We need a vehicle for the ceiling track in 300 mm wafer fabs. It takes a pod of wafers (a FOUP) off one tool's port or a shelf, carries it overhead and sets it down at the next, unattended. Plan for 300 a year at a build cost of about 30,000 euros each. Pods are 390 mm wide, 333 to 355 deep, up to 344 high and weigh up to 13 kg full. They are lifted by the SEMI E47.1 top flange: 142 square, 7 thick, with a 35 mm recess.

The track is fixed. The rails' inner edges are 240 mm apart, with 45 mm running faces outside them, and curves go down to 500 mm radius. Guide blades up to 8 thick hang 32 mm either side of the middle, down to 122 mm above the running face, at junctions and at every side station. Power cables (9 kHz) run along both sides, 95 mm from the middle, 54 and 106 mm below the running face. They break off at junctions and in the tightest curves, for up to a second.

Keep it within 950 mm along the track, 500 across and 1,060 high, and under 125 kg empty. It should run at 3 m/s. Ports and shelves lie up to 400 mm to either side of the track's middle and up to 2.7 m below the carried pod. The pod's door must face the tool on either side. Lift a full pod at 1.3 m/s and put it down within 2 mm of the taught place.

Wafers are expensive: no more than 0.5 g of vibration, and if the lifting gear lets go on the move, the pod stays aboard with its door on. If the vehicle runs into the one ahead, it must notice and stop. This is a clean room at 20 to 25 °C, so no rubbing power contacts and no shed dirt.

## Design

**What the track and the pod demand**

I size for a 15 kg pod, a little over the 13 kg asked, and aim for 110 kg empty: 125 kg in all. Stopping at 3 m/s² takes 125 × 3 = 375 N. The worst static case is a side transfer. About 35 kg (pod, gripper, hoist and turn unit) then hangs 445 mm from the track's middle, 298 mm outside the wheel's centre: 102 N m. The other 90 kg hold back with 90 × 9.81 × 0.147 = 130 N m, and the slide's own moving stages use up the difference. So the vehicle must hold on to the guide blade at every side station.

**Decisions**

1. **Pod in an open bay between two end housings.** The electrics could sit above the pod, but housings are needed ahead of and behind it anyway, for bumpers and pod retention. The bay is 518 mm long. One 12 mm top plate carries everything, and four side frames hang from it.

2. **Both bogies swivel and both drive.** They are 360 mm apart, so a 500 mm curve turns them asin(180/500) = 21.1°. Stops allow 25°. One driven bogie would brake 375 N on half the weight, 613 N, and need a friction of 0.61. Two need 0.31. Wheels of 100 mm behind a 7:1 reducer turn the motor at 4,680 rpm at 3.5 m/s, under its 6,000. Each kingpin runs in two tapered bearings, back to back, which take the roll moment. Its 22 mm bore leads the cables up the swivel axis, where they only twist.

3. **The vehicle chooses its branch.** A carriage with four upper rollers shifts 60 mm across each bogie, so that the chosen blade runs between the rows. The other blade passes 4 mm clear. A latching solenoid of 0.9 N m on a 60 mm lever gives 15 N and needs no holding current. Fixed stops take the blade's thrust, so it never reaches the lever.

4. **A three-plate slide.** A single moving plate as long as the 500 mm limit would overlap its guide by only 100 mm at 400 mm reach, with nothing left for stops or covers. Here each stage is 384 mm long and moves up to 235 mm, which leaves 149 mm. Three of six followers stay in each track, spread over 110 mm. The worst carries about 343 N × 330 / 110 / 2 + 343 / 6 = 570 N, before the stages' own weight. The tracks are therefore steel with hardened, ground raceways.

5. **One servo for both stages.** A rack moves the middle stage, and two toothed belts pull the carriage twice as far. A second servo would have to ride on the slide and would cost more. The rack leaves one pinion toward each end of the stroke, so two belt-linked pinions stand 340 mm apart over a 384 mm rack. At least one always meshes.

6. **Four belts for the hoist.** A telescopic mast would have to fold 2.7 m into the hoist's 115 mm of height: 24 stages. Two belts would let the pod tip about the line between them. Four hold it level. With the coils full at 43 mm radius, the motor lifts 1.27 × 10 × 0.9 / 0.043 = 266 N continuously, against 196 N for pod and gripper. At 1.5 m/s that is 196 × 1.5 / 0.9 = 327 W from a 400 W motor. The outer drums are keyed 120° ahead, so that all four coils are equally full and pay out alike.

7. **The hoist turns 180°** on a crossed roller bearing with a 55 mm bore. Its axis lies 25 mm off the track's middle. Strokes of 470 and 420 mm even that out to 445 mm on both sides.

8. **Fingers carry by form.** Two hands reach 15 mm under the flange and open 20 mm. A self-locking worm motor moves them but bears none of the weight. A sprung cone centres on the recess. The gripper floats on four springs, one at each belt, against vibration.

9. **Retention that doesn't rely on the hoist.** From each end a plate slides 13 mm under a 390 mm wide pod. Its polyurethane inlay lies 1.5 mm below a pod that is 344 mm high, and 9.5 mm below one of 336. One arm stands 3 mm behind a pod 355 mm deep and another 3 mm in front of its door. All are driven by the same worm gearmotor as the fingers: five of one type.

10. **Power without contact.** Ferrite cores with wound coils reach round the track's cables and feed a 300 V bus with 5 A, 1.5 kW. A 0.5 F store holds 22.5 kJ; a second without track at full power takes 1.5 kJ. Switched off, it empties through 330 ohm: 165 s × ln(300/60) = 266 s to 60 V. No cover may come off while the lamp across it is lit. A dark lamp may have failed, so the store's voltage must be measured too.

**Making 300 a year at the price**

- Structural pieces: 6061-T6 aluminium, milled from plate and bar and mostly anodised. At this volume I avoid dies for large castings. Pockets must suit an ordinary cutter, so their corners are rounded.
- Covers, walls and electrics plates: 5052 sheet of 2 to 4 mm, laser-cut, bent and powder-coated. Screws go into the 4 mm plates' own threads.
- Catch plates and retention arms: 7075-T6. The plates' inlays are cut from 2 mm sheet of dissipative polyurethane and glued into pockets 1.5 mm deep.
- Kingpins, hubs, shackles and levers: stainless steel. Wheel axles, drum shaft, pinions, rack and tracks: 42CrMo4.
- Bumpers, caps and cone: milled or turned acetal.
- Tyres: dissipative polyurethane moulded on the cores, 1 to 1,000 Mohm, which drains static into the track.
- Coil caps: moulded ABS. Cores: pressed ferrite.
- Bought: servos, reducers, bearings, miniature rails, belts, drag chain, drives, sensors, switchgear.

**Order of assembly, from the top plate down**

1. Kingpins and pickup posts on the top plate.
2. Slide bearers on their pins; run in the middle stage, fit its drive and stops, then run in the carriage with the turn unit. Push the tracks onto their side rollers over a 0.03 mm feeler before tightening. Fit and tension the belts, then fit the pickup.
3. Hoist plate on the turn bearing; drums, reducer and motor under it.
4. Gripper; pin in the belts, level it with its four cups, close the shells.
5. Each end housing on its floor plate, then up under the top plate.
6. Bogies on their kingpins.
7. Wiring, insulation and bonding tests, power shroud, covers and bumpers.

**Check against the brief**

- Size: met, 850 × 450 × 965 mm against 950 × 500 × 1,060. Stop button and aerial stay behind the bumpers' line.
- Mass under 125 kg: expected at 110 kg; to be tested by weighing the first one.
- Pod of 13 kg: met, sized for 15.
- Pod sizes: met, up to 355 mm deep and 344 high. A pad of 21 mm on the arm behind the pod would meet one over 352 mm deep, so it is 15 mm thick. With the top plate 670 mm above the underside, a pod over 338 high would hang into the catch plates' way, so it lies at 678 mm.
- 3 m/s: met, 3.5 m/s.
- Curves of 500 mm: met, 25° against 21.1°. The pickup, midway between the bogies, swings 34 mm inward there, so this holds only where the power cables break off.
- 400 mm to either side: met, 445 mm both ways.
- 2.7 m down: met, 3.0 m.
- 1.3 m/s lift: met, 1.5 m/s with a full pod.
- Door to either side: met, 180°. In the bay a 390 mm pod clears the walls by only about 3 mm, so the controller turns it only with the slide out.
- 2 mm placing and 0.5 g: to be tested. The lowered gripper has no guide and can sway, so slide and hoist motions that let it settle within the 2 mm have to be worked out first.
- Pod and door stay aboard: provided for by plates and arms, but the shallowest pods rely on grip. On bare plates a 333 mm pod could slide back 355 − 333 + 3 = 25 mm, which leaves its door 28 mm from the arm, so the catch plates have polyurethane inlays. Whether these hold it is to be tested with dummy pods 333 and 355 mm deep, among them one 336 mm high, which falls 9.5 mm. At rest, pod and gripper load each rail carriage of the plates with 196 / 4 × 0.093 = 4.6 N m of the 14 it bears; the blow of that fall has yet to be calculated.
- Running into the vehicle ahead: the top bumper leads the bottom cap by 10 mm and presses a safety edge; to be tested. The bottom caps sense nothing, so a low obstacle is left to the scanner, which isn't safety-rated. That can be someone on a ladder, whose safety is missed so far: a safety-rated scanner must replace it and see beyond the 3.5² / (2 × 3) = 2.0 m of braking plus 0.35 m for every 0.1 s until braking starts; its room and price have to be worked out.
- Ride-through where the cables break off: covered by the store on paper; to be tested.
- Clean room: missed on two points. Nothing rubs on the track's cables, but the gripper's 24 V passes a small slip ring inside the hoist's shell. A contactless rotary coupler must replace it, once its room on the drum shaft is worked out. Ball bearings are sealed and reducers closed. At 20 to 25 °C a filtered fan cools the rear housing only; how warm the drives get in both is to be tested at full load. Both wheels of a bogie share one solid axle, so they scrub in tight curves; particle count to be tested. A quarter turn makes them slip 294 × π / 2 = 462 mm, so each axle needs a differential; its room and its grip at junctions have to be worked out.
- 30,000 euros: not costed; the parts list has to be priced for 300 a year before release. The single slide servo, the shared gearmotor and the absence of large casting dies serve it.

Open hazard: nothing but the guide blade holds the vehicle upright with the slide out. Only the blade on the side away from the load presses the upper rollers' carriage on its stop, so a sensor on each bogie must see that one between the rollers before the slide's drive is released. This safeguard is missed so far: the carriage passes only 4 mm under the blade, so the sensor's place and its lead's way through the kingpin have to be worked out. The model below doesn't yet have these sensors, the safety-rated scanner, the rotary coupler or the differentials; all of them hold up its release. The vehicle can't serve a station without a blade, nor a track with a single centre guide.

design.py (build123d, millimetres) builds the pieces and their assembly, and ends with product, the parts list, where each made piece names the folder of its shop programs. Its other words: bodies: what moves as one, the first standing still; joins: how the copies of a body hold; joints: a tree, each at 0 in the pose drawn; stops: copies that meet at the end of a range; loops: pins that close a linkage; couples: gears, screws, belts and cables; springs: their two ends; cables: drawn only; order: each copy with the way it comes from, and how far; show: about six seconds of the product at work; stands: false if it is held, hung or bolted down; carries: the load of its use; yearly: how many are made in a year; spec: the ratings, loads, sizes and flows of such a product; turn: leaves its place by turning; drives: what moves each axis; tools: tool points with their payload; harnesses: wires and cables with their ends, holds and runs, cut to length. Part 1 of 9:

FILE: design.py
"""Overhead hoist transport vehicle for 300 mm FOUPs. The track runs along x, the display end is at -x, the underside at z = 0."""
import math
from functools import cache
from itertools import pairwise, product as combinations
from typing import NamedTuple

from build123d import *


X, Y, Z = Vector(1, 0, 0), Vector(0, 1, 0), Vector(0, 0, 1)
HERE, CUT = Location(), Mode.SUBTRACT

# ---- Body
LENGTH, WIDTH, HEIGHT = 850, 450, 965
BAY = 259  # half the load bay
SIDE, NOSE, COVER_R = 218, 404, 40  # outside of the end covers
ROOF, ROOF_T, FLOOR_T = 678, 12, 8  # high enough for a FOUP of 344 over the catch plates
SHEET, PANEL, GEAR_T = 2, 3, 4  # the sheet gauges
FRAME_T, FRAME_END, FRAME_RAIL = 10, 105, 20
FRAME_Y = SIDE - SHEET - FRAME_T / 2
INSIDE = SIDE - SHEET - FRAME_T  # half the room between the side frames
COVER_X, BUMPER_X, BUMPER_R = NOSE - BAY, LENGTH / 2 - BAY, 60  # from the bay's wall
BUMPER_START, BUMPER_Z, BUMPER_H, BUMPER_BEVEL = 72, 677, 12, 2
HOOP_T, HOOP_R, BUMPER_BAR = 3, 52, 150  # a top bumper's sprung corners: least thickness, inside radius; half the bar between them
EDGE_HALF, EDGE_H, EDGE_T, EDGE_LEAD_Z = 160, 10, 4, -2  # the safety edge behind each top bumper
CAP_START, CAP_H, CAP_X, CAP_R, CAP_BEVEL = 65, 26, 156, 50, 5
FRONT_HEM = 48  # lower edge of the front cover
WALL_TOP, SHELF_Z, SHELF_DEEP = 416, 445, 52
GEAR_X, INSTRUMENT_X = 63, 129  # faces that carry the electrics
DISPLAY_Z, DISPLAY_WINDOW = 243, (169, 102)
BUTTON_Y, BUTTON_HOLE = 153, 31
RANGER_Y, RANGER_Z = 23, 108
SCANNER_Z, SCANNER_NOTCH = 59, (58, 83)
STRIP_Z, STRIP_VENTS_Y, STRIP_HOLES_Y = 38, (-140, 52), (-178, -100, 82, 122, 156, 185)  # the strip that shows under the front cover
WALL_HOLES = (77, (588, 633))  # in the upper walls
LOOK_DOWN_AT = (52, 165)
AERIAL_Y, AERIAL_Z, AERIAL_OUT, AERIAL_L = 101, 660, 9, 102
HATCH_AT, HATCH_HALF, VENT_AT, VENT_HALF = (-292, -88), (35, 33), (-365, 142), (20, 22)
ROOF_SKIN, ROOF_POCKETS = 5, [((-392, -270), (34, 98)), ((270, 392), (58, 190)), ((270, 392), (-118, -56))]  # from below, over the ends
BULKHEAD_Z, FINGER_GAP = 108, 11  # no opening to the power section is wider
TAIL_R, FLOOR_R = 3.5, 6  # roots of the bumpers' tails, outer corners of the floors
FLOOR_PLAY = 0.3  # to each side of a floor, inside its cap and cover, which seat on the side frames
FLOOR_HALF = SIDE - SHEET - FLOOR_PLAY

# ---- Load retention, from the bay's wall
CATCH_Y, CATCH_WINDOW = 35, (208, 52)
CATCH_REACH, CATCH_HALF, CATCH_Z = 77, 82, 9
INLAY_X, INLAY_HALF, INLAY_DEEP, INLAY_T = (-75, -65), 70, 1.5, 2  # let into each catch plate, it grips a FOUP that has dropped
CATCH_CRANK, YOKE_X, CATCH_RAIL_Y, CATCH_RAIL_L = 40, 23, 102, 120
CRANK_X, BRIDGE_Z = YOKE_X + CATCH_CRANK, 44
GUARD_X, GUARD_Z, GUARD_L = 19, 35, 323
GUARD_Y = {"rear": -185, "front": -197}  # the front arm stands 3 off the FOUP's door
DOOR_ARM_L, DOOR_ARM_T, DOOR_ARM_RISE = 360, 10, 30  # lowered, it slants across the door's middle
GUARD_ARMS, GUARD_SWING = {"front": "Door arm", "rear": "Guard arm"}, {"front": 90 - DOOR_ARM_RISE, "rear": 90}
GUARD_BRACKET, GUARD_REST, GUARD_TAIL = (4, 11), (-16, -12.5), 14  # the faces of the bracket and of its rest, from the arm's pivot

# ---- Bogies, from the middle of the axle
BOGIE_X, AXLE_Z, SWIVEL = 180, 874, 25
WHEEL_D, WHEEL_CORE_D, WHEEL_W, WHEEL_Y = 100, 82, 24, 135
AXLE_D, AXLE_HALF, HUB_Y, HUB_D, WHEEL_PCD, WHEEL_NUT_Y = 20, 160, 131, 36, 54, 150
AXLE_BODY_D, AXLE_SHOULDER = 25, HUB_Y - 12  # between its bearings
AXLE_RELIEF = (WHEEL_NUT_Y - 1.5, WHEEL_NUT_Y + 0.5)  # behind its threads M20 x 1
ARM_HALF, ARM_FLANGE_HALF, ARM_FLANGE_T = 25, 38, 8  # the axle housings
READER_SIZE, READER_AT, READER_LEG_Y = (44, 38, 22), (2, 101, 62), (98, 124)
BOGIE_HALF_L, BOGIE_HALF_W, BOGIE_FLOOR, BOGIE_TOP = 50, 73, -40, 38
BEAM_Z, PIVOT_Z, PIVOT_HALF = -55, -106, (30, 36)
KINGPIN_D, KINGPIN_Z = 46, ROOF + ROOF_T - AXLE_Z
JOURNAL_D, PIVOT_BORE, PIVOT_BEARING_W = 30, 47, 12  # tapered roller bearings 32906, back to back
KINGPIN_BORE, KINGPIN_HOLLOW, KINGPIN_SLOT = 22, (32, 62), (20, 34)  # the cables' way up: widths and heights
SEAL_D, SEAL_W, PIVOT_RIB, STOP_PIN_R = 37, 4, 6, 32  # the grease seal under them, the rib between their cups
PIVOT_SEATS = (PIVOT_Z + SEAL_W, PIVOT_Z + SEAL_W + PIVOT_BEARING_W + PIVOT_RIB)  # undersides of the kingpin's bearings
KINGPIN_NUT_Z = PIVOT_SEATS[1] + PIVOT_BEARING_W
SOCKET_ROOM = 56  # round that nut, for its socket KM 6 of 53.2
KINGPIN_THREAD = (KINGPIN_NUT_Z + 1.5 - KINGPIN_Z, KINGPIN_NUT_Z + 9.5 - KINGPIN_Z)  # M30 x 1.5
BEAM_GROOVES = {"power": (-25, 16, 12), "signal": (180, 22, 9)}  # the cables' ways out from the kingpin: angle, width, depth
TONGUE_R = 64  # where the motor's cables are tied to the beam
ROLLER_D, ROLLER_CORE_D, ROLLER_Z = 48, 38, (3, 22)
ROLLER_X, LOWER_ROLLER_Y, UPPER_ROLLER_Y, ROLLER_SPACER = 45, 96, 30, 7
DECK_Z, STEER_Z, STEER_TOP = 44, 57, 68
STEER_RAIL_X, STEER_RAIL_L, STEER_LUG, STEER_STOP, STEER_PAD = 28, 108, 22, 12, 26
LEVER_L, LEVER_SWING, LEVER_X = 60, 30, -66
STEER_THROW = LEVER_L * math.sin(math.radians(LEVER_SWING))
# The track's upper guides are blades, up to 8 thick, 32 to each side of its middle. The chosen one runs between the two rows of rollers and presses the carriage on its stop; the other passes 4 clear
SOLENOID_X, SOLENOID_Z, FORK_X = -72, -38, -52

# ---- Pickup, from the top of the top plate
CORE_HALF, CORE_Y, CORE_Z, CORE_LEG = 77, (56, 116), (4, 104), 14
CORE_MID, COIL_LEG_HALF = sum(CORE_Z) / 2, 66
COIL_BUILD, COIL_L, COIL_LEAD = 6.5, 40, 16  # the leads leave so far along the leg
CARRIER_HALF, CARRIER_T, CARRIER_SLOT_X = 103, 4, 91
POST_X, POST_T, POST_HALF, POST_H = 58, 16, CORE_Y[0] - CARRIER_T, CORE_Z[1] - 4
TUNING_COVER_X, TUNING_COVER_HEM = (-109, POST_X + 13), 9  # its walls; the feed leaves under its hem

# ---- Slide, from the underside of the top plate
SLIDE_RANGE = (-470, 420)
SLIDE_HALF = 192  # half the stages' length
TRACK_GAP, ROLLER_GAP = 1.3, 1  # of an end plate to the tracks, and to the rollers, that pass it
END_SLOTS, END_SLOT_L = ((124, -8), (133, -8)), 9  # in the upper corner of a fixed end plate
TRACK, GROOVE, GROOVE_DEEP = 24, 16.1, 11
TRACK_LEAD_IN = (8, 1)  # length and depth by which its ends are eased for the rollers that enter
UPPER_TRACK_X, LOWER_TRACK_X = 68, 75  # the tracks' open faces
MIDDLE_Z, MIDDLE_HALF, EDGE_BAR_H = (-47, -35), 132, 20
UPPER_TRACK_Z, LOWER_TRACK_Z = MIDDLE_Z[1] + TRACK / 2, MIDDLE_Z[0] - TRACK / 2
BEARER_X, BEARER_Z = (UPPER_TRACK_X + 1, 130), -33
CARRIAGE_HALF, CARRIAGE_Z = LOWER_TRACK_X - 1, (-72, -52)
FOLLOWERS_Y, SIDE_ROLLERS_Y = (-170, -115, -60, 60, 115, 170), (-183, -75, 75, 183)  # the first carry the stages in the tracks' grooves, the others guide them on the tracks' lips
SIDE_PLAY = 0.03  # each track is pushed onto its side rollers over a feeler before its screws are tightened
MODULE, PINION_TEETH, PINION_X, PINION_Y, PINION_Z = 2, 18, 141, 170, -32
PINION_R, RACK_PITCH, RACK, BACKLASH = MODULE * PINION_TEETH / 2, MODULE * math.pi, 20, 0.1
RACK_Z = PINION_Z - PINION_R + MODULE - RACK  # its underside
SHAFT_D, BLOCK_X, BLOCK_T, LINK_PULLEY_L, LINK_TEETH, SLIDE_REDUCER_X = 15, 170, 16, 22, 24, 225
IDLER_D, IDLER_Y, IDLER_Z, IDLER_POST, IDLER_MID = 36, 170, -57, 23, 11.5
ANCHORS = [(-MIDDLE_HALF - IDLER_MID, 110), (-MIDDLE_HALF - IDLER_MID - IDLER_POST, -180)]
DOUBLING_W, DOUBLING_T, DOUBLING_BACK, DOUBLING_CORD = 10, 2.7, 1.5, 2.5
ANCHOR_HALF, CLAMP_TEETH, CLAMP_GROOVE, CLAMP_TOP = (10.5, 15), 6, 3.2, 6
CARRIAGE_DOG, EAR = (121, 133), (18, 14, 10.5)  # the carriage's stops: a dog under each edge bar; reach, length and thickness of the turn frame's ears
RACK_LEAD_IN = (9, 1.5)  # length and depth by which its end teeth are eased
DOG_Y = 120  # stop dogs on the rack
JOCKEY_X, JOCKEY_Y, JOCKEY_T = 190, 110, 7  # the link belt's tensioner
CHAIN_X, CHAIN_Y, CHAIN_H, CHAIN_W, CHAIN_INSIDE, CHAIN_BAR, CHAIN_END = -216, -145, 18, 61, 50, 1.5, 26
CHAIN_PITCH, CHAIN_BEND, RUN_LINKS, BEND_LINKS = 20, 30, 12, 6  # links in each run and in the bend, with the slide at home
CHAIN_R, CHAIN_LINKS = CHAIN_PITCH / 2 / math.sin(math.radians(CHAIN_BEND / 2)), 2 * RUN_LINKS + BEND_LINKS
CHAIN_RUN, CHAIN_LANES = RUN_LINKS * CHAIN_PITCH, {"hoist": CHAIN_X + 12, "turn": CHAIN_X - 12}
CHAIN_TIES_Y, TRAY_END, WALL_NOTCH_Y, WALL_WINDOW = 134, 204, 180, (-59, 617)  # ways of the moving cables and of the slide motor's

# ---- Turn unit, from the same origin
AXIS_Y, TURN = 25, 180
TURN_HALF, TURN_Y, TURN_Z = 110, (-204, 150), (-96, -88)  # the lower plate
TURN_DRIVE_AT, TURN_TEETH, TURN_BELT_Z = (-82, -178), (16, 80), -80
TURN_STOP_R, TURN_OVERRUN, WHEEL_HUB_H, CABLE_BORE = 80, 8, 13, 44
BELT_PITCH, BELT_LAND, BELT_BACK = 5, 0.572, 1.168  # HTD 5M
PULLEY_GROOVE, PULLEY_HUB_L, LINK_HUB, TURN_HUB = (3.2, 2.2), 3, 24, 17  # the groove's width and depth

# ---- Crossed roller bearing of the turn unit
RING_D = 55  # bore
RING_OD = 120  # outer diameter
RING_B = 15  # width
RING_PITCH = 85  # rollers' circle
RING_ROLLER = 6.0  # roller diameter, about
RING_N = 8  # holes in each ring
RING_PCI = 65  # inner ring's holes' circle
RING_TH = 5  # inner ring's thread, right through
RING_PCO = 105  # outer ring's holes' circle
RING_HOLE = 5.5  # outer ring's screw hole
RING_HEAD = 9.5  # counterbore diameter
RING_SINK = 5.4  # counterbore depth

# ---- Hoist, from the underside of the turn bearing
HOIST_Z = ROOF + TURN_Z[0] - RING_B
HOIST_STROKE, SHELF_DROP = 3000, 500  # down to a load port, and to a shelf
SHELL_R, SHELL_FLAT, SHELL_Z, SHELL_WINDOW = 180, 147, (-115, -2), (37, -25)
SHELL_EAR_X, SHELL_EAR_HALF, SHELL_SCREWS_Z = 43, 6, (-88, -43)  # the shell is screwed to ears of the floor, beside its windows
HOIST_PLATE_Z, CHEEK_X, CHEEK_T = -10, 122, 12
DRUM_Y, DRUM_Z, DRUM_X, DRUM_L = -32, -60, 80, 21
DRUM_CORE_R, COIL_R, DRUM_R, BELT_W, BELT_T, BELT_TURNS = 32, 43, 45, 15, 0.6, 15  # over two turns stay on at full stroke
DRUM_LEAD = {1: 0, -1: 120}  # by the side that their belts drop on: the outer drums are keyed so far ahead, so that all four coils are equally full and pay out alike
DRUM_SEATS, DRUM_KEY_L = {1: DRUM_X, -1: DRUM_X + DRUM_L}, 16
HOIST_BELTS = {1: "Hoist belt", -1: "Short hoist belt"}
BELT_BLOCK = (8, 5)  # depth and half the width of the block that is swaged on a belt's inner end
SLIP_RING_D, SLIP_RING_L, SLIP_PIN_X, LEAD_HOLE = 33, 30, 46, 35  # the last in degrees from the belt's end block
GUIDE_Y, GUIDE_Z, GUIDE_D = 105, -34, 24
BELT_X = {side: seat + 10 for side, seat in DRUM_SEATS.items()}
BELT_Y = GUIDE_Y + GUIDE_D / 2 + 0.5
BELTS = [(sx * BELT_X[sy], sy * BELT_Y) for sy in (-1, 1) for sx in (-1, 1)]
DRUM_SHAFT_HALF, CRANK_FLATS = CHEEK_X + 24, (9, 10)  # a hand crank fits on flats so far apart and so long
CORD = 3
SWITCH_SIZE, SWITCH_HOLES, SWITCH_ROLLER_AT, SWITCH_ROLLER_D = (28, 16, 10.3), (22.2, 10.3), (17, 16), 10  # miniature switch to DIN 41635 A

# ---- Gripper, from the underside of its base
GRIPPER_Z, GRIPPER_HALF, GRIPPER_H, GRIPPER_R, BASE_T = 394, (143, 140), 52, 12, 8
LID_HALF, NICHE_END = 100, 124
SHACKLE_HALF, SHACKLE_FOOT, SHACKLE_PIN_Z, SHACKLE_WAY = (12, 5), 11, 31, (18, 8)  # the last: half its notch in the hoist floor
EYE_HALF, EYE_DROP, EYE_NECK = 4.5, 8, 16  # a belt's moulded eye: half its thickness, its ends under and over the pin
BUFFER_D, BUFFER_BORE, BUFFER_T = 40, 32, HOIST_Z + SHELL_Z[0] - GRIPPER_Z - GRIPPER_H
FINGER_X, FINGER_T, FINGER_HALF, FINGER_TIP, FINGER_TOP = 76, 10, 35, 56, 42
HAND_HALF, HAND_T, HAND_BACK, HAND_LEAD_IN = 60, 11, 10, (4, 30)  # the hands span a FOUP's centre of mass, which lies toward its door; the lead-in's depth and angle
HAND_ROOT, FINGER_BLOCK_X, FINGER_RAIL_X, FINGER_RAIL_Y, FINGER_RAIL_L = 3, 62, 73, 52, 70
GRIP_CRANK, LINK_PIN_X = 18, FINGER_X + FINGER_T / 2
GRIP_LINK = math.hypot(LINK_PIN_X, GRIP_CRANK)
FINGER_STROKE = GRIP_LINK + GRIP_CRANK - LINK_PIN_X
SKIRT_X, SKIRT_HALF, SKIRT_H = (78, 122), 80, 61
CONE_LIFT, CONE_DEEP, CONE_SPRING_L = 5, 8, 18  # pushed right up, the cone still stands in the flange of a hanging FOUP
CUP_H, ROD_L, SPRING_SEAT_T = 28, 25, 1.6  # the isolators: a loaded gripper floats on their springs
CUP_SPRING_Z = CUP_H - ROD_L + SPRING_SEAT_T
CUP_THREAD, CUP_THREAD_HALF, CUP_FLATS, CUP_NUT = (18, 1), 7, (17, 8), (24, 4)  # each cup screws 2.5 up or down in the base, to level the gripper; flats and heights

# ---- FOUP to SEMI E47.1, from its base plane on the wafers' axis
FOUP_Z, FOUP_HALF, FOUP_DOOR_Y, FOUP_BACK, FOUP_TOP = 20, 194, 166, -183, 302
FOUP_DOOR_T = 14  # it clears the wafers
FLANGE, FLANGE_Z = 142, (331, 338)
PORT_PINS, GROOVE_APEX = [(115, 80), (-115, 80), (0, -120)], 14.5  # kinematic coupling to SEMI E57
GROOVE_REACH = (-35, 14)  # inward and outward from each of those pins; it clears the inner pins, at 0.8 of their places, too
HAND_Z = FOUP_Z + FLANGE_Z[0] - GRIPPER_Z

# ---- Standard parts
# The vehicle shakes: each screw, stud and set screw in metal goes in with medium thread locker, but for the earth screws
PITCH = {3: 0.5, 4: 0.7, 5: 0.8, 6: 1, 8: 1.25}
CLEAR = {3: 3.4, 4: 4.5, 5: 5.5, 6: 6.6, 8: 9}
CAP_HEAD = {3: (5.5, 2.5), 4: (7, 3), 5: (8.5, 4), 6: (10, 5), 8: (13, 6)}  # diameter, key
COUNTERBORE = {3: 6.5, 4: 8, 5: 10, 6: 11}
LOW_HEAD_KEY = {3: 2, 4: 2.5, 5: 3, 6: 4}
SHOULDER_SCREWS = {10: (16, 16, 7, 8, 13), 8: (30, 13, 5.5, 6, 7), 6: (ROD_L, 10, 4.5, 5, 9.5), 5: (20, 8, 3, 4, 4), 4: (4, 6, 3, 3, 4)}  # shoulder length, head d and h, thread and its length
CAM_FOLLOWERS = {16: (11, 6, 16, 8), 12: (8, 4, 11, 5), 10: (7, 3, 9, 4)}  # CF 6, CF 4 and CF 3: width, stud d and length, and the plain part of it
STOP_PIN, STOP_BUFFER = (8, 22), (10, 3)  # diameter and length; side and thickness
DOWEL, DIAMOND_HEAD = (5, 20), (4.96, 1.2, 30)  # a slide bearer's two pins: diameter and length; the second one's head: diameter, width of its lands, angle of its flats
BEARINGS = {6004: (20, 42, 12), 6002: (15, 32, 9), 6201: (12, 32, 10), 6200: (10, 30, 9), 688: (8, 16, 5)}
LOCK_NUTS = {"Wheel nut": (AXLE_D, 1, 32, 10), "Lock nut": (JOURNAL_D, 1.5, 45, 9)}  # thread, pitch, diameter, height
MOUNT_H, MOUNT_SEAT = 6, 24  # a tie mount's height, and the recess of a sunk one
SEAT, TIGHT, SLIP = 0.012, 0.03, 0.01  # interference of the one ring of a bearing that turns, and of a pressed pin or hub; play of a hub or ring that is slid on
SMALL_SEAT = 0.01  # the first of these on a 12 mm journal
KEYS = {25: (8, 4, 3.3), 20: (6, 3.5, 2.8), 15: (5, 3, 2.3), 10: (3, 1.8, 1.4)}  # DIN 6885 by shaft: width, depth in shaft and hub
GUIDE_H, GUIDE_PITCH = 13, 25  # miniature rail 12
GUIDE_BLOCKS = {"standard": (34.7, (7.5, 10)), "long": (45.4, (10, 10))}  # length and holes; they bear a pitching moment of 14 and 36 N m
SERVO = {60: (70, 5, 50, 3, 7.5, 14, 30), 40: (46, 4, 30, 2.5, 5, 8, 25)}  # bolt circle, screw, spigot d and h, flange, shaft d and length
SERVO_KEY = {60: 5, 40: 3}  # its width, and the thread in the shaft's end
SERVOS = {"Front travel": (60, 100), "Rear travel": (60, 136), "Slide": (60, 116), "Hoist": (60, 136), "Turn": (40, 82)}  # flange and length
REDUCERS = {"Travel": (32, 62, 0, 60, AXLE_BODY_D, 7), "Slide": (32, 62, 0, 60, 15, 15), "Hoist": (32, 62, 25, 60, 15, 10), "Turn": (26, 84, 0, 40, 10, 50)}  # half the case, motor face, offset, motor, output, ratio
SLEEVE_END, STANDOFF = 33, 10  # end of a reducer's hollow shaft; height of a board's standoff
REDUCER_FEET, SHIM_T = (18, 22), 0.5  # a reducer on a shaft that has two bearings of its own is shimmed to its bed and screwed down last

# ---- Worm gearmotor
WORM_BOX_L = 46  # gearbox length
WORM_BOX_W = 32  # gearbox width
WORM_BOX_H = 25  # gearbox height
WORM_END = 14.5  # from the shaft to the gearbox's far end
WORM_MOTOR = 24.4  # motor diameter
WORM_MOTOR_L = 31  # motor length
WORM_SHAFT = 6  # output shaft's diameter
WORM_OUT = 14  # shaft beyond the mounting face
WORM_FLAT = 5.5  # shaft across its flat
WORM_FLAT_L = 11  # length of the flat
WORM_BACK = 0  # shaft beyond the other side (0 = one shaft end)
WORM_BOSS = 10  # diameter of the bush round the shaft
WORM_BOSS_H = 0.8  # height of that bush
WORM_HX = 33  # fixing holes, along the gearbox
WORM_HY = 18  # fixing holes, across
WORM_SCREW = 3  # fixing thread, metric coarse
WORM_DEEP = 5  # depth of the thread
WORM_HOLES = [(WORM_END - (WORM_BOX_L + sx * WORM_HX) / 2, sy * WORM_HY / 2) for sx in (-1, 1) for sy in (-1, 1)]

# ---- Fan
FAN_S = 60  # side of the square frame
FAN_T = 25  # depth of the frame
FAN_P = 50  # pitch of the four screw holes
FAN_HOLE = 4.3  # screw hole
FAN_FL = 4  # thickness of each of the two flanges
FAN_BORE = 57  # air duct's inner diameter
FAN_HUB = 31  # rotor hub's diameter
FAN_BLADES = 7  # blades
FAN_ARMS = 3  # struts that hold the motor
FAN_ARM = 3  # depth of the struts
FAN_WIRE = 1.2  # lead's outer diameter
FAN_FILTER = 5  # flange of the filter

# ---- Electrics
GEAR_Z, FRONT_FLANGE_Z, UNIT_ROW, BOARD_ROW = (85, 660), 340, 550, 385
GEAR_TOP, SLIDE_LEADS_Y = {"front": GEAR_Z[1], "rear": ROOF - FINGER_GAP}, {"motor": -46, "encoder": -30}
UNIT_SIZES = {"Servo drive 400 W": (60, 100, 60), "Servo drive 200 W": (60, 100, 60), "Servo drive 100 W": (60, 100, 60), "Converter": (60, 100, 60), "Radio": (44, 100, 30),
              "Supercapacitor unit": (150, 160, 74), "Safety relay": (24, 80, 55), "Precharge unit": (40, 80, 45)}  # width, height, depth
ELECTRICS = {  # by their use: piece, and y and z in the vehicle
    "front": {"radio": ("Radio", -105, UNIT_ROW), "front travel": ("Servo drive 400 W", -24, UNIT_ROW), "hoist": ("Servo drive 400 W", 66, UNIT_ROW), "turn": ("Servo drive 100 W", 155, UNIT_ROW),
              "safety": ("Safety relay", -166, 150)},
    "rear": {"slide": ("Servo drive 200 W", -24, UNIT_ROW), "rear travel": ("Servo drive 400 W", 66, UNIT_ROW), "converter": ("Converter", 155, UNIT_ROW), "store": ("Supercapacitor unit", 110, 192),
             "precharge": ("Precharge unit", -6, 372)}}
PLUGS = {"pluggable 5.08 3": (15.3, 15, 8), "pluggable 5.08 2": (10.2, 15, 8), "pluggable 3.81 6": (23.7, 11, 6), "pluggable 3.81 4": (16, 11, 6),
         "Mini-Fit 2x3": (13.8, 9.6, 9), "Micro-Fit 2x5": (15.9, 6.9, 6), "Micro-Fit 2x3": (9.9, 6.9, 6), "Micro-Fit 2x2": (6.9, 6.9, 6), "Nano-Fit 2x2": (6, 6.5, 6), "SMA": (4.6, 4.6, 4)}  # width, height, depth in the socket
SOCKETS = {  # by the unit's first word: plug, top or bottom face, place across and out from the plate
    "Servo": {"bus": ("pluggable 5.08 3", 1, 0, 13), "motor": ("Mini-Fit 2x3", 1, -7, 40), "encoder": ("Micro-Fit 2x3", 1, 8, 40), "system": ("pluggable 3.81 6", -1, 0, 11)},
    "Converter": {"bus": ("pluggable 5.08 3", 1, 0, 13), "system": ("pluggable 5.08 2", -1, 0, 13)},
    "Radio": {"aerial": ("SMA", 1, 0, 22), "system": ("pluggable 3.81 4", -1, 0, 11)},
    "Safety": {"control": ("Micro-Fit 2x5", 1, 0, 12), "button": ("Micro-Fit 2x2", 1, 3, 30)},
    "Precharge": {"in": ("pluggable 5.08 2", -1, 0, 26), "out": ("pluggable 5.08 2", 1, 0, 26)},
    "Supercapacitor": {"bus": ("pluggable 5.08 2", 1, -55, 45)}}
FAN_AT, TERMINALS_AT, BREAKER_AT = (-106, UNIT_ROW), (-170, UNIT_ROW), (-150, 360)
TOGGLE_HALF, SHROUD_POST = 20, 50  # the breaker's toggle; the posts of the power board's shroud
SHROUD_GAP, SHROUD_HEAD, SHROUD_HOLE, SHROUD_PLUGS_Z = 2, 7.5, 20, 6 - SHROUD_POST  # its walls stand off the board, the upper one by more; the hole to the bench header, and the plugs' middle
EARTH_AT, COVER_EARTH_AT, ROOF_EARTH_AT = (188, 628), (165, 645), (-352, 191)
STUD_L, STUD_FLANGE, EARTH_NUT_H, LUG_T = 12, 1, 4.6, 0.8
LUG_Z = STUD_FLANGE + EARTH_NUT_H  # on a cover's weld stud, the ring lug lies between two nuts
DIN_RAILS = {  # length, place, what it carries
    "Terminal rail": (54, TERMINALS_AT, {"Terminal group": 0}), "Fuse rail": (60, (-167, UNIT_ROW), {"Terminal group": -8, "Fuse group": 21.5}),
    "Switchgear rail": (128, (BREAKER_AT[0] + 27, BREAKER_AT[1]), {"Bus breaker": -27, "Discharge switch": 12.5, "Charge lamp": 21.5, "Bus contactor": 44})}
DIN_UNITS = {  # poles, pitch, height, depth of shoulders and nose
    "Terminal group": (6, 5.2, 48, 30, 40), "Fuse group": (3, 5.2, 48, 30, 50), "Bus breaker": (4, 17.5, 84, 44, 64), "Bus contactor": (2, 17.5, 84, 44, 60),
    "Discharge switch": (1, 9, 84, 44, 64), "Charge lamp": (1, 9, 84, 44, 64)}
DIN_H, DIN_ENTRY, DIN_TIER = 7.5, 16, 12  # height of the rail, and of the wires over it; a narrow unit has a second clamp over the first
RESISTORS = {"Inrush resistor": (5.6, -105), "Discharge resistor": (330, -60)}  # the store's, on the back of the rear gear plate: ohms and y
RESISTOR_SIZE, RESISTOR_EAR, RESISTOR_Z, RESISTOR_LEADS_AT = (40, 150, 20), 12, 185, (-83, 292)
BOARDS = {"Controller board": (170, 90), "End board": (150, 90), "Power board": (170, 130), "Gripper board": (110, 50), "Hoist board": (70, 44), "Tuning board": (82, 84)}
BOARD_T, BOARD_R = 1.6, 2
LITZ_PADS, FEED_PADS = ((30, 0), (-30, 0)), (0, -36)  # pairs of wire pads on the tuning board
SYSTEM, BUS = ("+24V", "GND", "STO1", "STO2", "CANH", "CANL"), ("DC+", "DC-")  # STO: the two channels of the stop circuit
LINK = ("GND", "LINK_A", "LINK_B")  # with 24 V, over the hoist belts
EDGES = {"front": ("EDGE1", "EDGE2"), "rear": ("EDGE2", "EDGE3")}  # in series: a knock on a bumper opens this loop of the safety relay
MIRROR = ("V24", "OPENED")  # closed only while the contactor's poles are open
BUTTON_LOOPS = ("CH1_A", "CH1_B", "CH2_A", "CH2_B")
SAFETY = ("STOP1", "STO1", "STOP2", "STO2", "V24", "GND", "RUN", "REARM", "EDGE1", "EDGE3")  # the relay's delayed contacts, supply, prompt output, reset and bumper loop
SLACK_LOOP = list(pairwise(("STO2", "MID1", "MID2", "MID3", "TAUT")))  # the four slack switches in series
HOIST_LINE = ("STO2", *LINK, "TOP", "TAUT")  # through the drag chain; the gripper is fed from the stop circuit


def sensed(*signals, supply="V24"):
    return tuple(net for signal in signals for net in (supply, "GND", signal))


def serial(*units):
    return tuple(net for unit in units for net in ("V24", "GND", f"{unit}_TX", f"{unit}_RX"))


HEADERS = {  # J1 onward: family, upper or lower edge, place along it, nets
    "Power board": {"pickup": ("pluggable 5.08", 1, 33, ("AC1", "AC2")), "bus": ("pluggable 5.08", 1, -60, BUS), "bench": ("pluggable 5.08", 1, -35, BUS)},  # the last feeds it off the track
    "Controller board": {"system": ("pluggable 5.08", 1, -35, SYSTEM), "radio": ("JST XH", 1, 4, serial("RADIO")), "slide": ("JST PH", 1, 25, (*sensed("HOME1", "HOME2"), *EDGES["front"], *EDGES["rear"])),
                         "hoist": ("JST XH", 1, 52, (*HOIST_LINE, *sensed("TURNED"))), "stop": ("JST XH", -1, 58, SAFETY),
                         "panel": ("JST PH", -1, 24, (*serial("DISPLAY", "RANGER"), *sensed("FAR"), "NEAR", *sensed("REMOTE")))},
    "End board": {"system": ("pluggable 5.08", 1, 0, SYSTEM), "steering": ("JST XH", 1, -42, ("STEER_A", "STEER_B", *sensed("LEFT", "RIGHT"), *MIRROR)), "serial": ("JST PH", 1, 42, serial("UNIT")),
                  "motors": ("JST XH", -1, -28, ("CATCH_A", "CATCH_B", "GUARD_A", "GUARD_B")), "sensors": ("JST PH", -1, 0, sensed("OUT", "BACK", "DOWN", "UP")),
                  "extra": ("JST PH", -1, 26, (*sensed("CLEAR"), "SWITCHED"))},
    "Hoist board": {"chain": ("JST XH", -1, -15, HOIST_LINE), "switches": ("JST PH", -1, 2, (*SLACK_LOOP[2], *SLACK_LOOP[3])), "top": ("JST PH", -1, 17, (*sensed("TOP", supply="STO2"), *SLACK_LOOP[1])),
                    "slip ring": ("JST XH", 1, -14, ("+24V", *LINK)), "switch": ("JST PH", 1, 8, SLACK_LOOP[0])},
    "Gripper board": {"belt": ("JST XH", -1, -24, ("+24V", *LINK)), "sensors": ("JST PH", -1, 0, sensed("SHUT", "OPEN", "SEATED", "LOADED")), "motor": ("JST XH", -1, 22, ("GRIP_A", "GRIP_B"))}}
BOARD_AT = {"front": {"Controller board": (-100, BOARD_ROW), "End board": (105, BOARD_ROW)}, "rear": {"Power board": (-105, 180), "End board": (105, BOARD_ROW)}}
TIE_ROWS = {"bus": ((-100, -55, 25, 115), 640), "system": ((-96, 21, 111), 462), "steering": (21, (485, 615)), "bogie": ((86,), 452),
            "tap": ((25, 60), 295), "lane": (0, (255, 140)), "floor": ((-125, -35, 35, 125), 97)}  # bridges for cable ties: rows along y, columns along z
TIES = {"front": {**TIE_ROWS, "panel": (-135, (290, 190)), "sensors": ((-90, -45, 90), 150), "back": ((150, 65, -60), 470), "drop": (-139, (612, 490))},
        "rear": {**TIE_ROWS, "system": ((-100, 21), 462), "supply": ((100, -20), 477), "mirror": ((-38,), 448),
                 "lead": (-52, (360,)), "riser": (-64, (487, 612)), "store": ((-62, -25), 274)}}
GUARD_LEAD_Z = 101
TRACK_UNITS = {"front": "Bar code reader", "rear": "Port link"}
HOOD_X, HOOD_Y, HOOD_W, HOOD_H, HOOD_SLOT = (BOGIE_X + 40 - BAY, 116), 12, 52, 14, (58, 112)  # the cable way from an end to its kingpin, from the bay's wall
HOOD_TIES = {"power": (34, 14, 15), "signal": (8, -6, 0)}  # x, y and the bundle's angle
DUCT_Y, DUCT_HALF, DUCT_W, DUCT_H, DUCT_SLOT = -154, 360, 32, 10, (41, 99)  # the cable way from end to end; it stays under the track's litz cables
DUCT_LANES, PICKUP_LEAD_X = {"system": DUCT_Y - 10, "home": DUCT_Y, "bus": DUCT_Y + 10}, -112
DUCT_TIES_X = {"system": (-284, 40, 284), "home": (141, -96, -240), "bus": (-268, -55, 268)}
HOME_SLOT = (-5, -126), (-28, -152)  # the home sensors' leads rise into the duct


# ======== Features

def pm(v):
    return -v, v


def grid(*axes):
    """Every point with one of the given x, y and z."""
    return list(combinations(*(a if isinstance(a, (tuple, list)) else (a,) for a in axes)))


def polar(r, degrees):
    return r * math.cos(math.radians(degrees)), r * math.sin(math.radians(degrees))


def circle(d, count, z, start=0):
    return [(*polar(d / 2, start + 360 * k / count), z) for k in range(count)]


def on(at, z=Z, x=None):
    """The place at a point whose own z and x point the given ways."""
    return Location(Plane(origin=at, x_dir=x if x is not None else (Y if abs(z.X) > 0.9 else X - z * z.X), z_dir=z))


def span(v):
    return sorted(v) if isinstance(v, tuple) else pm(v)


def block(x, y, z, r=0, along=Axis.Z, mode=Mode.ADD):
    """A pad or pocket between limits (one number: to each side), with its corners rounded along one axis."""
    limits = [span(v) for v in (x, y, z)]
    with BuildPart(mode=Mode.PRIVATE) as pad:
        with Locations(tuple((a + b) / 2 for a, b in limits)):
            Box(*(b - a for a, b in limits))
        if r:
            fillet(pad.edges().filter_by(along), r)
    add(pad.part, mode=mode)


def boss(d, z, at=((0, 0, 0),), way=Z, mode=Mode.ADD):
    """Round bosses from z[0] to z[1] along the way, at points or places."""
    with Locations(*[(p if isinstance(p, Location) else on(p, way)) * Pos(0, 0, sum(z) / 2) for p in at]):
        Cylinder(d / 2, abs(z[1] - z[0]), mode=mode)


def bore(d, z, at=((0, 0, 0),), way=Z):
    boss(d, z, at, way, CUT)


def outline(corners, plane=Plane.XY):
    """A sketch through corners (u, v) or (u, v, radius)."""
    with BuildSketch(plane, mode=Mode.PRIVATE) as sketch:
        with BuildLine():
            Polyline(*[c[:2] for c in corners], close=True)
        make_face()
        for u, v, r in (c for c in corners if len(c) > 2):
            fillet(sketch.vertices().sort_by_distance((u, v, 0))[0], r)
    return sketch.sketch


def prism(corners, x=None, y=None, z=None, mode=Mode.ADD):
    """An outline in the other two axes, extruded between limits on the one named."""
    low, high = span(x or y or z)
    plane, way = (Plane.YZ.offset(low), X) if x else (Plane.XZ.offset(-low), Y) if y else (Plane.XY.offset(low), Z)
    extrude(outline(corners, plane), high - low, dir=way, mode=mode)


def turned(*corners, mode=Mode.ADD):
    """A profile of (radius, z), revolved about z."""
    revolve(outline(corners, Plane.XZ), Axis.Z, mode=mode)


def mirrored(corners, across=0):
    """A symmetric outline from its half; across is the coordinate that changes sign."""
    return [*corners, *[tuple(-v if k == across else v for k, v in enumerate(c)) for c in corners[::-1]]]


def folded(line, t=SHEET, r=None):
    """The section of a sheet bent along its middle line, with the inside radius r."""
    points, r = [Vector(*p) for p in line], r or t
    normals = [Z.cross(b - a).normalized() for a, b in zip(points, points[1:])]
    sides = {1: [], -1: []}
    for p, a, b in zip(points, normals[:1] + normals, normals + normals[-1:]):
        for side, corners in sides.items():
            q, turn = p + (a + b) * (side * t / 2 / (1 + a.dot(b))), a.cross(b).Z * side
            corners.append((q.X, q.Y) if abs(turn) < 1e-6 else (q.X, q.Y, r if turn > 0 else r + t))
    return sides[1] + sides[-1][::-1]


def hexagon(flats, z, mode=CUT):
    prism([polar(flats / math.sqrt(3), 60 * k) for k in range(6)], z=z, mode=mode)


def slot(a, b, width, z, mode=Mode.ADD):
    """A bar or slot with round ends about the points a and b."""
    with BuildSketch(Plane.XY.offset(z[0]), mode=Mode.PRIVATE) as sketch:
        SlotCenterPoint(((a[0] + b[0]) / 2, (a[1] + b[1]) / 2), b, width)
    extrude(sketch.sketch, z[1] - z[0], dir=Z, mode=mode)


def keyseat(d, length, z, mode=CUT):
    """The room of a parallel key in a shaft along z, on its +x side."""
    width, deep, proud = KEYS[d]
    with BuildSketch(Plane.YZ.offset(d / 2 - deep), mode=Mode.PRIVATE) as sketch:
        with Locations((0, z)):
            SlotOverall(length, width, rotation=90)
    extrude(sketch.sketch, int(deep + proud), dir=X, mode=mode)


def keyed_bore(d, z, tight=0):
    width, _, deep = KEYS[d]
    bore(d - tight, z)
    block((0, d / 2 + deep), width / 2, z, mode=CUT)


class Screws(NamedTuple):
    """A set of like screws. It gives the holes of both pieces, and the screws' places."""
    kind: str
    size: int
    length: float
    grip: float  # from under the head to the thread
    seats: list
    sink: float = 0  # depth of the counterbore
    through: bool = False
    black: bool = False

    def at(self, *places):
        return self._replace(seats=[place * seat for place in places for seat in self.seats])

    def seen_from(self, place):
        return self.at(place.inverse())

    def turned(self, degrees):
        return self._replace(seats=[seat * Rot(0, 0, degrees) for seat in self.seats])


def screws(kind, size, length, grip, points, way, **words):
    """way is where the shanks point: a direction, or a function of the point."""
    return Screws(kind, size, length, grip, [on(p, -(way(p) if callable(way) else way)) for p in points], **words)


def inward_y(p):
    return Y * -math.copysign(1, p[1])


def outward_y(p):
    return -inward_y(p)


def drilled(*sets):
    """Clearance holes, counterbores and countersinks."""
    for s in sets:
        bore(CLEAR[s.size], (-s.grip, 0), s.seats)
        if s.sink:
            bore(COUNTERBORE[s.size], (0, s.sink), s.seats)
        if s.kind == SUNK:
            with Locations(*s.seats):
                Cone(s.size / 2, 1.12 * s.size, 0.62 * s.size, align=(Align.CENTER, Align.CENTER, Align.MAX), mode=CUT)


def slotted(s, play=2):
    """Slots along the x of the seats, in which a piece is shifted to tension a belt."""
    with BuildPart(mode=Mode.PRIVATE) as room:
        slot((-play, 0), (play, 0), CLEAR[s.size], (-s.grip, 0))
        if s.sink:
            slot((-play, 0), (play, 0), COUNTERBORE[s.size], (0, s.sink))
    with Locations(*s.seats):
        add(room.part, mode=CUT)


def tapped(*sets, spare=3):
    """Threads at the major diameter; a blind one runs 2 pitches past the screw, and its drill some spare pitches more."""
    for s in sets:
        end = s.length + (8 if s.through else 2 * PITCH[s.size])
        bore(s.size, (-end, -s.grip), s.seats)
        if not s.through:
            bore(round(s.size - PITCH[s.size] + 0.01, 1), (-end - spare * PITCH[s.size], -end), s.seats)


def rail_holes(length):
    count = (length - 10) // GUIDE_PITCH + 1
    return [GUIDE_PITCH * (k - (count - 1) / 2) for k in range(count)]


def rail_screws(length):
    holes = rail_holes(length)
    used = {CATCH_RAIL_L: holes[:2] + holes[3:4], FINGER_RAIL_L: holes[::2]}.get(length, holes)
    return screws(CAP, 3, 8, 3.5, grid(used, 0, 3.5), -Z, through=True)


def guide_screws(length, sink=0, kind="standard"):
    return screws(CAP, 3, length, length - 3, grid(*map(pm, GUIDE_BLOCKS[kind][1]), GUIDE_H + length - 3), -Z, sink=sink)


def ear_screws(w, h, size=4):
    return screws(CAP, size, 2 * size, 2, grid(pm(w / 2 + 7), pm(h / 2 - 10) if w > 60 else 0, 2), -Z, through=True)


def board_posts(name):
    w, h = BOARDS[name]
    return screws("Standoff", 3, 6, 0, grid(pm(w / 2 - 5), pm(h / 2 - 5), 0), -Z, through=name != "Tuning board")


def cover_screws(xs, width):
    return screws(BUTTON, 3, 6, SHEET, grid(xs, pm(width / 2 + 10.5), SHEET), -Z, through=True)


def din_screws(length):
    return screws(BUTTON, 4, 8, 1, grid(pm(length / 2 - 10), 0, 1), -Z, through=True)


def servo_screws(frame):
    bolts, size, _, _, flange, _, _ = SERVO[frame]
    return screws(CAP, size, 4 * size - 4, flange, circle(bolts, 4, -flange, 45), Z)


def roof_screws(points, size=5, length=16, sink=5.5):
    return screws(CAP, size, length, ROOF_T - sink, [(x, y, ROOF_T - sink) for x, y in points], -Z, sink=sink)


# ======== Layout: where the modules lie, and the screws that tie their pieces together

CAP, BUTTON, SUNK = "Cap screw", "Button screw", "Countersunk screw"
HALF_TURN = Rot(0, 0, 180)
BOTH_WAYS = (HERE, HALF_TURN)
TOP = Pos(0, 0, ROOF)
ENDS = {"front": HALF_TURN * Pos(BAY, 0, 0), "rear": Pos(BAY, 0, 0)}
OUTWARD = {"front": -1, "rear": 1}
BOGIES = {"front": Pos(-BOGIE_X, 0, AXLE_Z), "rear": Pos(BOGIE_X, 0, AXLE_Z)}
PICKUP = Pos(0, 0, ROOF + ROOF_T)
HOIST, GRIPPER, FOUP = (Pos(0, AXIS_Y, z) for z in (HOIST_Z, GRIPPER_Z, FOUP_Z))
WORM_SCREWS = screws(BUTTON, 3, 6, SHEET, [(x, y, SHEET) for x, y in WORM_HOLES], -Z)
TIE_SCREWS = screws(BUTTON, 3, 6, 2, [(0, 0, 2)], -Z)  # captive in its mount
SENSOR_SCREWS, SENSOR_PEG = screws(CAP, 3, 8, 4, [(-3, 0, 4)], -Z, sink=4, through=True), Pos(4, 0, 0)
LENSES = {"Face sensor": Pos(8, 0, 8), "Load sensor": Pos(8, 0, 8), "End sensor": on((15, 0, 5), X)}  # each kind looks along the z of this place

# ---- End frames
SIDE_FRAMES = [Pos(0, y, 0) for y in pm(FRAME_Y)]
FRAME_SCREWS = roof_screws(grid((22, 45, 68), pm(FRAME_Y)), length=20).at(TOP)
FLOOR_SCREWS = screws(SUNK, 3, 16, FLOOR_T, grid((22, 62), pm(FRAME_Y), 0), Z)
COVER_SCREWS = screws(BUTTON, 4, 8, SHEET, grid(10, pm(SIDE), (13, 333, 657)) + grid(95, pm(SIDE), (35, 333, 657)), inward_y, through=True)
LOWER_WALL_SCREWS = screws(BUTTON, 4, 8, SHEET, grid(0, pm(FRAME_Y), (60, 230, 400)), X, black=True)
UPPER_WALL_SCREWS = screws(BUTTON, 4, 8, SHEET, grid(0, pm(FRAME_Y), (470, 645)), X, black=True)
BUMPER_SCREWS = screws(SUNK, 3, 16, WIDTH / 2 - SIDE, grid((81, 96), pm(WIDTH / 2), BUMPER_Z + BUMPER_H / 2), inward_y)
CAP_SCREWS = screws(SUNK, 3, 16, WIDTH / 2 - SIDE + SHEET, grid((75, 95), pm(WIDTH / 2), CAP_H / 2), inward_y, through=True)
BUMPER_CLAMPS = [on(((BUMPER_START + FRAME_END) / 2, s * (WIDTH / 2 - PANEL), BUMPER_Z + BUMPER_H / 2), Y * s) for s in (-1, 1)]
CAP_CLAMPS = [on(((CAP_START + FRAME_END) / 2, s * (WIDTH / 2 - PANEL), CAP_H / 2), Y * s) for s in (-1, 1)]
FLANGE_SCREWS = {name: screws(CAP, 4, 10, t, grid(95, pm(INSIDE - t), heights), outward_y, through=True)
                 for name, t, heights in (("rear", GEAR_T, (95, 625)), ("front", GEAR_T, (380, 625)), ("instruments", PANEL, (95, 300)))}
LAMP = Pos(CAP_X - CAP_R, CAP_R - WIDTH / 2, 15) * Rot(0, 0, -53) * on((CAP_R, 0, 0), X)
SAFETY_EDGE = on((COVER_X, 0, ROOF + ROOF_T / 2 - 0.5), X, Y)
LOOK_DOWN = Pos(*LOOK_DOWN_AT, FLOOR_T)
LOOK_DOWN_SCREWS = screws(BUTTON, 3, 6, 2, grid(pm(34), 0, 2), -Z)
HATCH_SCREWS = screws(BUTTON, 3, 6, SHEET, grid(*[pm(half - 6) for half in HATCH_HALF], SHEET), -Z)
VENT = Pos(*VENT_AT, 0)
VENT_SCREWS = screws(BUTTON, 3, 6, SHEET, grid(0, pm(VENT_HALF[1] + 7), -SHEET), Z)
BULKHEAD_TABS_Y = pm(80)
BULKHEAD_SCREWS = screws(BUTTON, 4, 8, SHEET, grid(GEAR_X + SHEET, BULKHEAD_TABS_Y, BULKHEAD_Z - 17), -X, through=True)
FAN_SCREWS = screws(CAP, 4, 35, FAN_T + FAN_FILTER, grid(pm(FAN_P / 2), pm(FAN_P / 2), FAN_T + FAN_FILTER), -Z, through=True)


def upright(x, y, z):
    """The place of a unit on a plate that faces the end cover."""
    return on((x, y, z), X, Y)


def gear(end, y, z):
    """The same on a gear plate, by the vehicle's y and z."""
    return upright(GEAR_X, OUTWARD[end] * y, z)


DISPLAY, RANGER, SCANNER = upright(INSTRUMENT_X, 0, DISPLAY_Z), upright(INSTRUMENT_X, RANGER_Y, RANGER_Z), upright(INSTRUMENT_X, 0, SCANNER_Z)
STOP_BUTTON, RECEIVER = upright(COVER_X, BUTTON_Y, DISPLAY_Z), upright(INSTRUMENT_X, -BUTTON_Y, DISPLAY_Z)
AERIAL = upright(COVER_X, AERIAL_Y, AERIAL_Z)
DISPLAY_SCREWS = screws(BUTTON, 3, 10, 6, grid(pm(103), pm(75), 6), -Z, through=True)
RANGER_SCREWS, SCANNER_SCREWS = ear_screws(60, 24, 3), ear_screws(50, 48, 3)
DISPLAY_SOCKET, BUTTON_SOCKET = on((98, 0, -28), X, Y), on((0, 0, -34), -Z)
PLUG_OUTLET = on((30, 13, 0), X)
CONTACTOR_COIL, CONTACTOR_MIRROR = (on((x, DIN_UNITS["Bus contactor"][2] / 2, 34), Y, X) for x in pm(8))
SHROUD = gear("rear", *BOARD_AT["rear"]["Power board"]) * Pos(0, 0, STANDOFF + BOARD_T + SHROUD_POST)
BENCH_PLUG = on((HEADERS["Power board"]["bench"][2], BOARDS["Power board"][1] / 2 + SHROUD_HEAD + SHEET, SHROUD_PLUGS_Z), Y)
RESISTOR_SEATS = {name: on((GEAR_X - GEAR_T, y, RESISTOR_Z), -X, -Y) for name, (_, y) in RESISTORS.items()}
RESISTOR_SCREWS = screws(CAP, 4, 6, 2, grid(0, pm((RESISTOR_SIZE[1] - RESISTOR_EAR) / 2), 2), -Z, through=True)
RESISTOR_GROMMET = gear("rear", *RESISTOR_LEADS_AT)
CHARGE_LAMP = gear("rear", *DIN_RAILS["Switchgear rail"][1]) * Pos(DIN_RAILS["Switchgear rail"][2]["Charge lamp"], 0, 0)
EARTH_SCREW = screws(CAP, 4, 8, 0.8, [(0, 0, 0.8)], -Z, through=True)
ROOF_EARTH = on((*ROOF_EARTH_AT, 0), -Z)
COVER_EARTHS = {end: on((COVER_X - SHEET, way * COVER_EARTH_AT[0], COVER_EARTH_AT[1]), -X, Y) for end, way in OUTWARD.items()}
RAILS_OF = {"front": ["Terminal rail"], "rear": ["Fuse rail", "Switchgear rail"]}

# ---- Cable ways on the top plate
DUCT, HOODS = Pos(0, DUCT_Y, ROOF_T), [place * Pos(0, HOOD_Y, ROOF_T) for place in ENDS.values()]
DUCT_SCREWS, HOOD_SCREWS = cover_screws((-340, -30, 254), DUCT_W), cover_screws((HOOD_X[0] + 12, HOOD_X[1] - 12), HOOD_W)
PICKUP_MOUNT = Pos(PICKUP_LEAD_X, -104, ROOF_T)  # a bundle lies along its mount's y
SUNK_MOUNTS = {**{f"{lane} {k}": on((x, y, ROOF_T - MOUNT_H), Z, Y) for lane, y in DUCT_LANES.items() for k, x in enumerate(DUCT_TIES_X[lane], 1)},
               **{f"{end} {use}": place * Pos(x, y, ROOF_T - MOUNT_H) * Rot(0, 0, 90 + angle) for end, place in ENDS.items() for use, (x, y, angle) in HOOD_TIES.items()}}
CEILING_MOUNTS = {"home 1": on((0, 70, 0), -Z), "home 2": on((0, -70, 0), -Z), "notch": on((-BAY - 22, WALL_NOTCH_Y, 0), -Z, Y),
                  "hoist drive": Pos(-BAY - 70, 118, 0) * Rot(0, 0, -25) * on((0, 0, 0), -Z),
                  **{f"slide {use}": Pos(BAY + 52, y - 2, 0) * Rot(0, 0, 15) * on((0, 0, 0), -Z, Y) for use, y in SLIDE_LEADS_Y.items()},
                  "front edge": on((28 - NOSE, -60, 0), -Z), "rear edge": on((NOSE - 28, -132, 0), -Z) * Rot(0, 0, 40),
                  **{lane: on((x, CHAIN_TIES_Y, 0), -Z) for lane, x in CHAIN_LANES.items()}}

# ---- Load retention
CATCHES = {"front": Pos(0, -CATCH_Y, 0), "rear": Pos(0, CATCH_Y, 0)}
CATCH_RAILS = [Pos(CRANK_X + 1, y, FLOOR_T) for y in pm(CATCH_RAIL_Y)]
CATCH_BLOCKS = [Pos(YOKE_X, y, FLOOR_T) for y in pm(CATCH_RAIL_Y)]
CATCH_SENSORS = [on((x, CATCH_RAIL_Y + 31, FLOOR_T), Z, -Y) for x in (YOKE_X - 12, FRAME_END - 8)]  # out and withdrawn

CATCH_MOTOR, CATCH_PIN = on((CRANK_X, 0, BRIDGE_Z), -Z, Y), Pos(0, -CATCH_CRANK, 19)
CATCH_MOUNT = on((45, CATCH_RAIL_Y + 57, FLOOR_T), Z, Y)
CATCH_RAIL_SCREWS = rail_screws(CATCH_RAIL_L).at(*CATCH_RAILS)
YOKE_SCREWS = guide_screws(8).at(*CATCH_BLOCKS)
CATCH_SCREWS = screws(SUNK, 3, 10, PANEL, grid(YOKE_X, (*pm(58), *pm(74)), CATCH_Z), Z)
SWAY_PADS = grid(-55, pm(62), CATCH_Z + PANEL)
SWAY_SCREWS = screws(SUNK, 3, 10, PANEL, [(x, y, CATCH_Z) for x, y, _ in SWAY_PADS], Z)
BRIDGE_SCREWS = screws(BUTTON, 3, 6, SHEET, grid(CRANK_X, pm(132), FLOOR_T + SHEET), -Z)
GUARDS = {end: Pos(GUARD_X, y, GUARD_Z) for end, y in GUARD_Y.items()}
GUARD_MOTOR, GUARD_BUSH, GUARD_PIN = on((0, GUARD_BRACKET[1], 0), -Y, -Z), on((0, GUARD_BRACKET[0], 0), -Y), on((8, GUARD_BRACKET[1], 15), -Y)
GUARD_MOTOR_SCREWS = screws(CAP, 3, 8, 3.8, [(x, y, 3.8) for x, y in WORM_HOLES], -Z, sink=3.2)
GUARD_SENSORS = [on((x, GUARD_BRACKET[0], z), -Y, -X) for x, z in ((GUARD_TAIL + 18, 0), (23, 36))]  # lowered and raised
GUARD_FOOT_SCREWS = screws(CAP, 3, 10, 6, grid((22, 41), GUARD_BRACKET[1] + 6.5, FLOOR_T + 6 - GUARD_Z), -Z)
GUARD_GROMMETS = {end: upright(GEAR_X, y + GUARD_BRACKET[1] + WORM_BOX_H / 2, GUARD_LEAD_Z) for end, y in GUARD_Y.items()}
GUARD_PAD_SCREWS = screws(BUTTON, 4, 16, 6, grid((11 - GUARD_L, 47 - GUARD_L), -3, 0), Y)

# ---- Bogie
KINGPIN = Pos(0, 0, KINGPIN_Z)
KINGPIN_SCREWS = screws(CAP, 6, 16, 5.5, circle(63, 6, -5.5, 30), Z, sink=6.5, through=True)
SWIVEL_PIN = on((0, 13, PIVOT_Z - 8), Y)
SWIVEL_STOPS = [Pos(*polar(STOP_PIN_R, 90 + s * (SWIVEL + math.degrees(math.asin(STOP_PIN[0] / STOP_PIN_R)))), PIVOT_Z - 10) for s in (1, -1)]
PIVOT_MOUNTS = [on((0, -PIVOT_HALF[1], PIVOT_Z + 12), -Y, Z), on((-PIVOT_HALF[0], 14, PIVOT_Z + 12), -X, Y)]
BEAM_MOUNT = on((10 - BOGIE_HALF_L, 0, BEAM_Z + BEAM_GROOVES["signal"][2]), -Z, Y)
TONGUE = Rot(0, 0, BEAM_GROOVES["power"][0]) * Pos(TONGUE_R, 0, BEAM_Z + BEAM_GROOVES["power"][2])
BOGIE_MOUNTS = [on((-BOGIE_HALF_L, y, -28), -X, Y) for y in pm(56)]
PIVOT_SCREWS = screws(CAP, 6, 20, 8.5, grid(pm(21), pm(28), BEAM_Z + 8.5), -Z, sink=6.5)
BEAM_SCREWS = screws(CAP, 6, 20, 8.5, grid(pm(38), pm(56), BOGIE_FLOOR - 8.5), Z, sink=6.5)
TRAVEL_REDUCER = on((0, 0, 0), Y, X)
TRAVEL_BED_Z = -REDUCERS["Travel"][0] - SHIM_T
TRAVEL_REDUCER_SCREWS = screws(BUTTON, 5, 12, 5, grid(*map(pm, REDUCER_FEET), BOGIE_FLOOR + 3), Z, sink=3)
AXLE_ENDS = [on((0, 0, 0), Y * s, X) for s in (-1, 1)]
HUB, WHEEL = Pos(0, 0, HUB_Y), Pos(0, 0, WHEEL_Y)
HOUSING_SCREWS = screws(CAP, 5, 16, ARM_FLANGE_T, grid(pm((ARM_HALF + ARM_FLANGE_HALF) / 2), BOGIE_HALF_W + ARM_FLANGE_T, (-17, 28)), -Y)
WHEEL_SCREWS = screws(CAP, 5, 16, 10, circle(WHEEL_PCD, 6, WHEEL_Y + 16), -Z, sink=6, through=True, black=True)
READER = Pos(READER_AT)
READER_SCREWS = screws(BUTTON, 3, 6, SHEET, grid(pm(14), 0, SHEET), -Z)
